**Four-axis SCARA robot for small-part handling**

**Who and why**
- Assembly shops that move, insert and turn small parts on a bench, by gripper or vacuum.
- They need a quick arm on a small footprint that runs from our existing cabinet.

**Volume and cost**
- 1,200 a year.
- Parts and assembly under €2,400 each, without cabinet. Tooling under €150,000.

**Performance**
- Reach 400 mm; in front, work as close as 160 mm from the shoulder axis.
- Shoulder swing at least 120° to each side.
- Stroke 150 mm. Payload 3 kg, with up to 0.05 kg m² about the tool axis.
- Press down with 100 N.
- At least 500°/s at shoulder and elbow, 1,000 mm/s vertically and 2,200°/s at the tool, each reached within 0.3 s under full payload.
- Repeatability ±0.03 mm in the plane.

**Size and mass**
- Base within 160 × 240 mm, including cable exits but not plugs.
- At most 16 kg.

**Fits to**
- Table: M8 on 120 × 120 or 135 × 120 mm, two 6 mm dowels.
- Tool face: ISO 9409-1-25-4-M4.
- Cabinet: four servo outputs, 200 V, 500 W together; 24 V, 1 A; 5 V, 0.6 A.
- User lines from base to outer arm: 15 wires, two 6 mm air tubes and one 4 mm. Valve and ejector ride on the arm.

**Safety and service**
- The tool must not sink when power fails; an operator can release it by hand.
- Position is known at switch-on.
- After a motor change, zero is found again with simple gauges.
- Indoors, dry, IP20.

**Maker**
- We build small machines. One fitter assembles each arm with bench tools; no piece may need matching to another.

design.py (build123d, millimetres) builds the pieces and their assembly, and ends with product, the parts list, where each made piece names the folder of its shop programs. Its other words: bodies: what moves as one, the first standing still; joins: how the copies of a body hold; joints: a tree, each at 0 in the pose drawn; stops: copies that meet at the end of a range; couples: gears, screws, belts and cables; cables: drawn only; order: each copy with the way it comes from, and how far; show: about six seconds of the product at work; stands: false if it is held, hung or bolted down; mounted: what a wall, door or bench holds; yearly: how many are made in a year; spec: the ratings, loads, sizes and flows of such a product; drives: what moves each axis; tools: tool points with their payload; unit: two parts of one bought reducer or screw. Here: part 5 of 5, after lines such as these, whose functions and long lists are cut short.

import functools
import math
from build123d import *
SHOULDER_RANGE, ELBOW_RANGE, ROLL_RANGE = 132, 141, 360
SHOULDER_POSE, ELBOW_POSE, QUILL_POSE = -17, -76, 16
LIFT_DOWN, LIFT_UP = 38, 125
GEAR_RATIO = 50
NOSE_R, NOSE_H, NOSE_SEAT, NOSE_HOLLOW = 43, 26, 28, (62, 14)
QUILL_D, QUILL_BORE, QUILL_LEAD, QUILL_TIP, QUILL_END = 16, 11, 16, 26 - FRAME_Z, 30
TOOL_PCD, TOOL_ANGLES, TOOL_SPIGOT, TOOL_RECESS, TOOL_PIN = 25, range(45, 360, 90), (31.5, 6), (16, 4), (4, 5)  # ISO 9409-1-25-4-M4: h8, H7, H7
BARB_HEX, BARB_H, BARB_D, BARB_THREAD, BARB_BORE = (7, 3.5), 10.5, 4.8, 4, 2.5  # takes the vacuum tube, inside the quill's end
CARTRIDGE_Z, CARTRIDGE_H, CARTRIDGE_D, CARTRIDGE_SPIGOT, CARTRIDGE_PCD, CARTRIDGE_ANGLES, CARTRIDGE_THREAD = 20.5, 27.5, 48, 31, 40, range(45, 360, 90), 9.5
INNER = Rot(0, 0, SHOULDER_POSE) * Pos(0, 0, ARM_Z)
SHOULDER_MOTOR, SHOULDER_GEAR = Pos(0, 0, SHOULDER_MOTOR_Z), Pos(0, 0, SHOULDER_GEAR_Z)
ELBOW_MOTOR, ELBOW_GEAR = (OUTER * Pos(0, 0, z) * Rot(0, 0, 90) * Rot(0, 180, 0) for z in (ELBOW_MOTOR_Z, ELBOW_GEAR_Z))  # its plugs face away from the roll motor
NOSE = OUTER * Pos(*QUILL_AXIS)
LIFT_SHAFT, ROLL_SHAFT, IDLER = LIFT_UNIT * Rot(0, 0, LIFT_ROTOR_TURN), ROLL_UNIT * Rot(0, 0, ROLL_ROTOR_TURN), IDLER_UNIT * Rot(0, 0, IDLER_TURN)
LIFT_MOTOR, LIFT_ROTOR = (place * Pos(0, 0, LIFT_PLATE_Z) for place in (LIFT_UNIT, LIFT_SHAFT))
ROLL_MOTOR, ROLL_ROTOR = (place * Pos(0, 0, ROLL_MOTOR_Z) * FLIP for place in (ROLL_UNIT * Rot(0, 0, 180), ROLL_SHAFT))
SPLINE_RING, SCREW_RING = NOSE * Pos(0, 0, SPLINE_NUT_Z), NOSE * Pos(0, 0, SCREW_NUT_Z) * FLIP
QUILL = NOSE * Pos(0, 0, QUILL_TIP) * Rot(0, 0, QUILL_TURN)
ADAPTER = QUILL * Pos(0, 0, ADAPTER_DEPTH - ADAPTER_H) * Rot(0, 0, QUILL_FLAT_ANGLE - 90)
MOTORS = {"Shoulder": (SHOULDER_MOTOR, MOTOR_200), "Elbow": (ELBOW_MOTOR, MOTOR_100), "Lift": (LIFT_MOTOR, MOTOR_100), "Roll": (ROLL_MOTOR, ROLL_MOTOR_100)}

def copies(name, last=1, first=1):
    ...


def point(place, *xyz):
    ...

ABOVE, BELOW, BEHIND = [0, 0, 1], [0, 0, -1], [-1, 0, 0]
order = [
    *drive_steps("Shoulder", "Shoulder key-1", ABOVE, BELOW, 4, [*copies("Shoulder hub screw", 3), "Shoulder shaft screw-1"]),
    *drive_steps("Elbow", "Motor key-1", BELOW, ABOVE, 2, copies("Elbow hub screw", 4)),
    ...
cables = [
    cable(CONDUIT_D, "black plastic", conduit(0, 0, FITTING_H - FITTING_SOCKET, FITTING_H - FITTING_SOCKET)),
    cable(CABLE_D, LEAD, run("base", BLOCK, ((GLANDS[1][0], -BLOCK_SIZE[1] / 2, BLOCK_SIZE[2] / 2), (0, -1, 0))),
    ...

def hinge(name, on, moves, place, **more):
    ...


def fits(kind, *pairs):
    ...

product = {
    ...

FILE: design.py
    "joins": [
        *fits("press", ("Shoulder key-1", "Shoulder rotor-1"), ("Motor key-1", "Elbow rotor-1"), ("Motor key-2", "Lift rotor-1"), ("Roll key-1", "Roll rotor-1"),
              *zip(copies("Motor plug", 4), [f"{axis} stator-1" for axis in MOTORS]), *zip(copies("Encoder lead plug", 4), [f"{axis} encoder-1" for axis in MOTORS]),
              ("Brake plug-1", "Roll brake-1"), ("Harness plug-1", "User coupler-1"),
              *[(name, "Idler shaft-1") for name in ("Idler bearing inner-1", "Upper idler bearing inner-1", "Idler key-1")], ("Flange dowel-1", "Base-1"),
              *[(name, "Outer arm frame-1") for name in copies("Housing dowel", 2)], *[(name, "Top panel-1") for name in (*copies("Clinch nut", 6), "Harness standoff-1")],
              *[(name, "Rear plate-1") for name in (*copies("Board standoff", 4), *copies("Block standoff", 2), "Clip standoff-1", "Earth stud-1")],
              *[(name, "Quill-1") for name in copies("Buffer", 2)]),
        *fits("clamp", *[(name, "Quill-1") for name in (*copies("Stop collar", 2), "Tool adapter-1")], ("Cell clip-1", "Backup cell-1"),
              *zip(copies("Harness clip liner", 2), copies("Harness wrap", 2))),
        *fits("snap", ("Quill circlip-1", "Quill-1")),
        *fits("glue", ("Outboard bearing inner-1", "Roll rotor-1")),  # retaining compound
    ],

    # The controller keeps the outer arm off the base and the conduit: with J1 beyond 90 degrees either way, it holds J2 within 125
    "joints": [
        hinge("shoulder", "base", "inner arm", INNER, range=[side * SHOULDER_RANGE - SHOULDER_POSE for side in (-1, 1)]),
        hinge("elbow", "inner arm", "outer arm", ELBOW_GEAR, range=[side * ELBOW_RANGE - ELBOW_POSE for side in (-1, 1)]),
        hinge("roll", "outer arm", "spline nut", NOSE * Pos(0, 0, NOSE_SEAT), range=[-ROLL_RANGE, ROLL_RANGE]),
        {"name": "lift", "type": "slide", "on": "spline nut", "moves": "quill", "at": point(NOSE, 0, 0, NOSE_SEAT), "axis": ABOVE, "range": [-LIFT_DOWN, LIFT_UP]},  # stop to stop
        hinge("shoulder motor", "base", "shoulder rotor", SHOULDER_MOTOR),
        hinge("elbow motor", "outer arm", "elbow rotor", ELBOW_MOTOR),
        hinge("screw nut", "outer arm", "screw nut", SCREW_RING),
        hinge("lift motor", "outer arm", "lift rotor", LIFT_MOTOR),
        hinge("idler", "outer arm", "idler", IDLER * Pos(0, 0, CARTRIDGE_Z + CARTRIDGE_H / 2)),
        hinge("roll motor", "outer arm", "roll rotor", ROLL_MOTOR),
    ],
    "stops": [{"joint": "lift", "at": -LIFT_DOWN, "between": ["Buffer-2", "Screw nut-1"]}, {"joint": "lift", "at": LIFT_UP, "between": ["Buffer-1", "Spline nut-1"]}],
    "couples": [
        {"follows": "shoulder motor", "drive": "shoulder", "ratio": -GEAR_RATIO, "between": ["Shoulder wave generator-1", "Shoulder flexspline-1"], "unit": True},
        {"follows": "elbow motor", "drive": "elbow", "ratio": GEAR_RATIO, "between": ["Elbow wave generator-1", "Elbow flexspline-1"], "unit": True},
        {"follows": "screw nut", "drive": "lift", "ratio": -360 / QUILL_LEAD, "between": ["Screw nut-1", "Quill-1"], "unit": True},  # it also turns with the roll
        {"follows": "lift motor", "drive": "screw nut", "between": ["Lift motor pulley-1", "Lift pulley-1"], "belt": "Lift belt-1"},
        {"follows": "idler", "drive": "roll", "between": ["Idler small pulley-1", "Roll pulley-1"], "belt": "Long roll belt-1"},
        {"follows": "roll motor", "drive": "idler", "between": ["Roll motor pulley-1", "Idler pulley-1"], "belt": "Short roll belt-1"},
    ],
    "drives": [  # motors of 0.64 and 0.32 N m less the gearing's losses; the reducers set the peaks of shoulder and elbow
        {"joint": "shoulder", "by": ["Shoulder stator-1", "Shoulder rotor-1"], "rated": 25, "peak": 56, "speed": 600},
        {"joint": "elbow", "by": ["Elbow stator-1", "Elbow rotor-1"], "rated": 12, "peak": 34, "speed": 600},
        {"joint": "lift", "by": ["Lift stator-1", "Lift rotor-1"], "rated": 135, "peak": 400, "speed": 1100, "brake": True, "with": "roll"},
        {"joint": "roll", "by": ["Roll stator-1", "Roll rotor-1"], "rated": 3.4, "peak": 10, "speed": 2600, "brake": True},
    ],
    "tools": [{"on": "Tool adapter-1", "at": point(ADAPTER, 0, 0, 0), "payload_kg": 3}],
    "cables": cables,
    "order": order,
    "show": [
        {"move": {"lift": -12}, "seconds": 0.4},
        {"move": {"lift": 115}, "seconds": 0.7},
        {"move": {"shoulder": 75, "elbow": 150, "roll": 180}, "seconds": 1.5},
        {"move": {"lift": -12}, "seconds": 0.7},
        {"move": {"lift": 115}, "seconds": 0.7},
        {"move": {"shoulder": 0, "elbow": 0, "roll": 0}, "seconds": 1.5},
        {"move": {"lift": 0}, "seconds": 0.6},
    ],
    "stands": False,
    "mounted": ["Base-1"],
    "spec": {
        "grams": 14000,
        "volts": 200, "watts": 500, "ip": 20,
        "mates": [["Tool adapter-1", f"PCD {TOOL_PCD}"]],
        "loads": [{"on": "Tool adapter-1", "newtons": 100, "way": ABOVE, "at": point(ADAPTER, 0, 0, 0)}],  # the rated down force
        "flows": [{"of": "air", "bar": 0.8, "in": point(ADAPTER, 0, 0, TOOL_RECESS[1] + 1), "out": point(QUILL, 0, 0, BARB_H - 1), "bore": 2}],  # suction, from the tool's port to the tube
    },
}
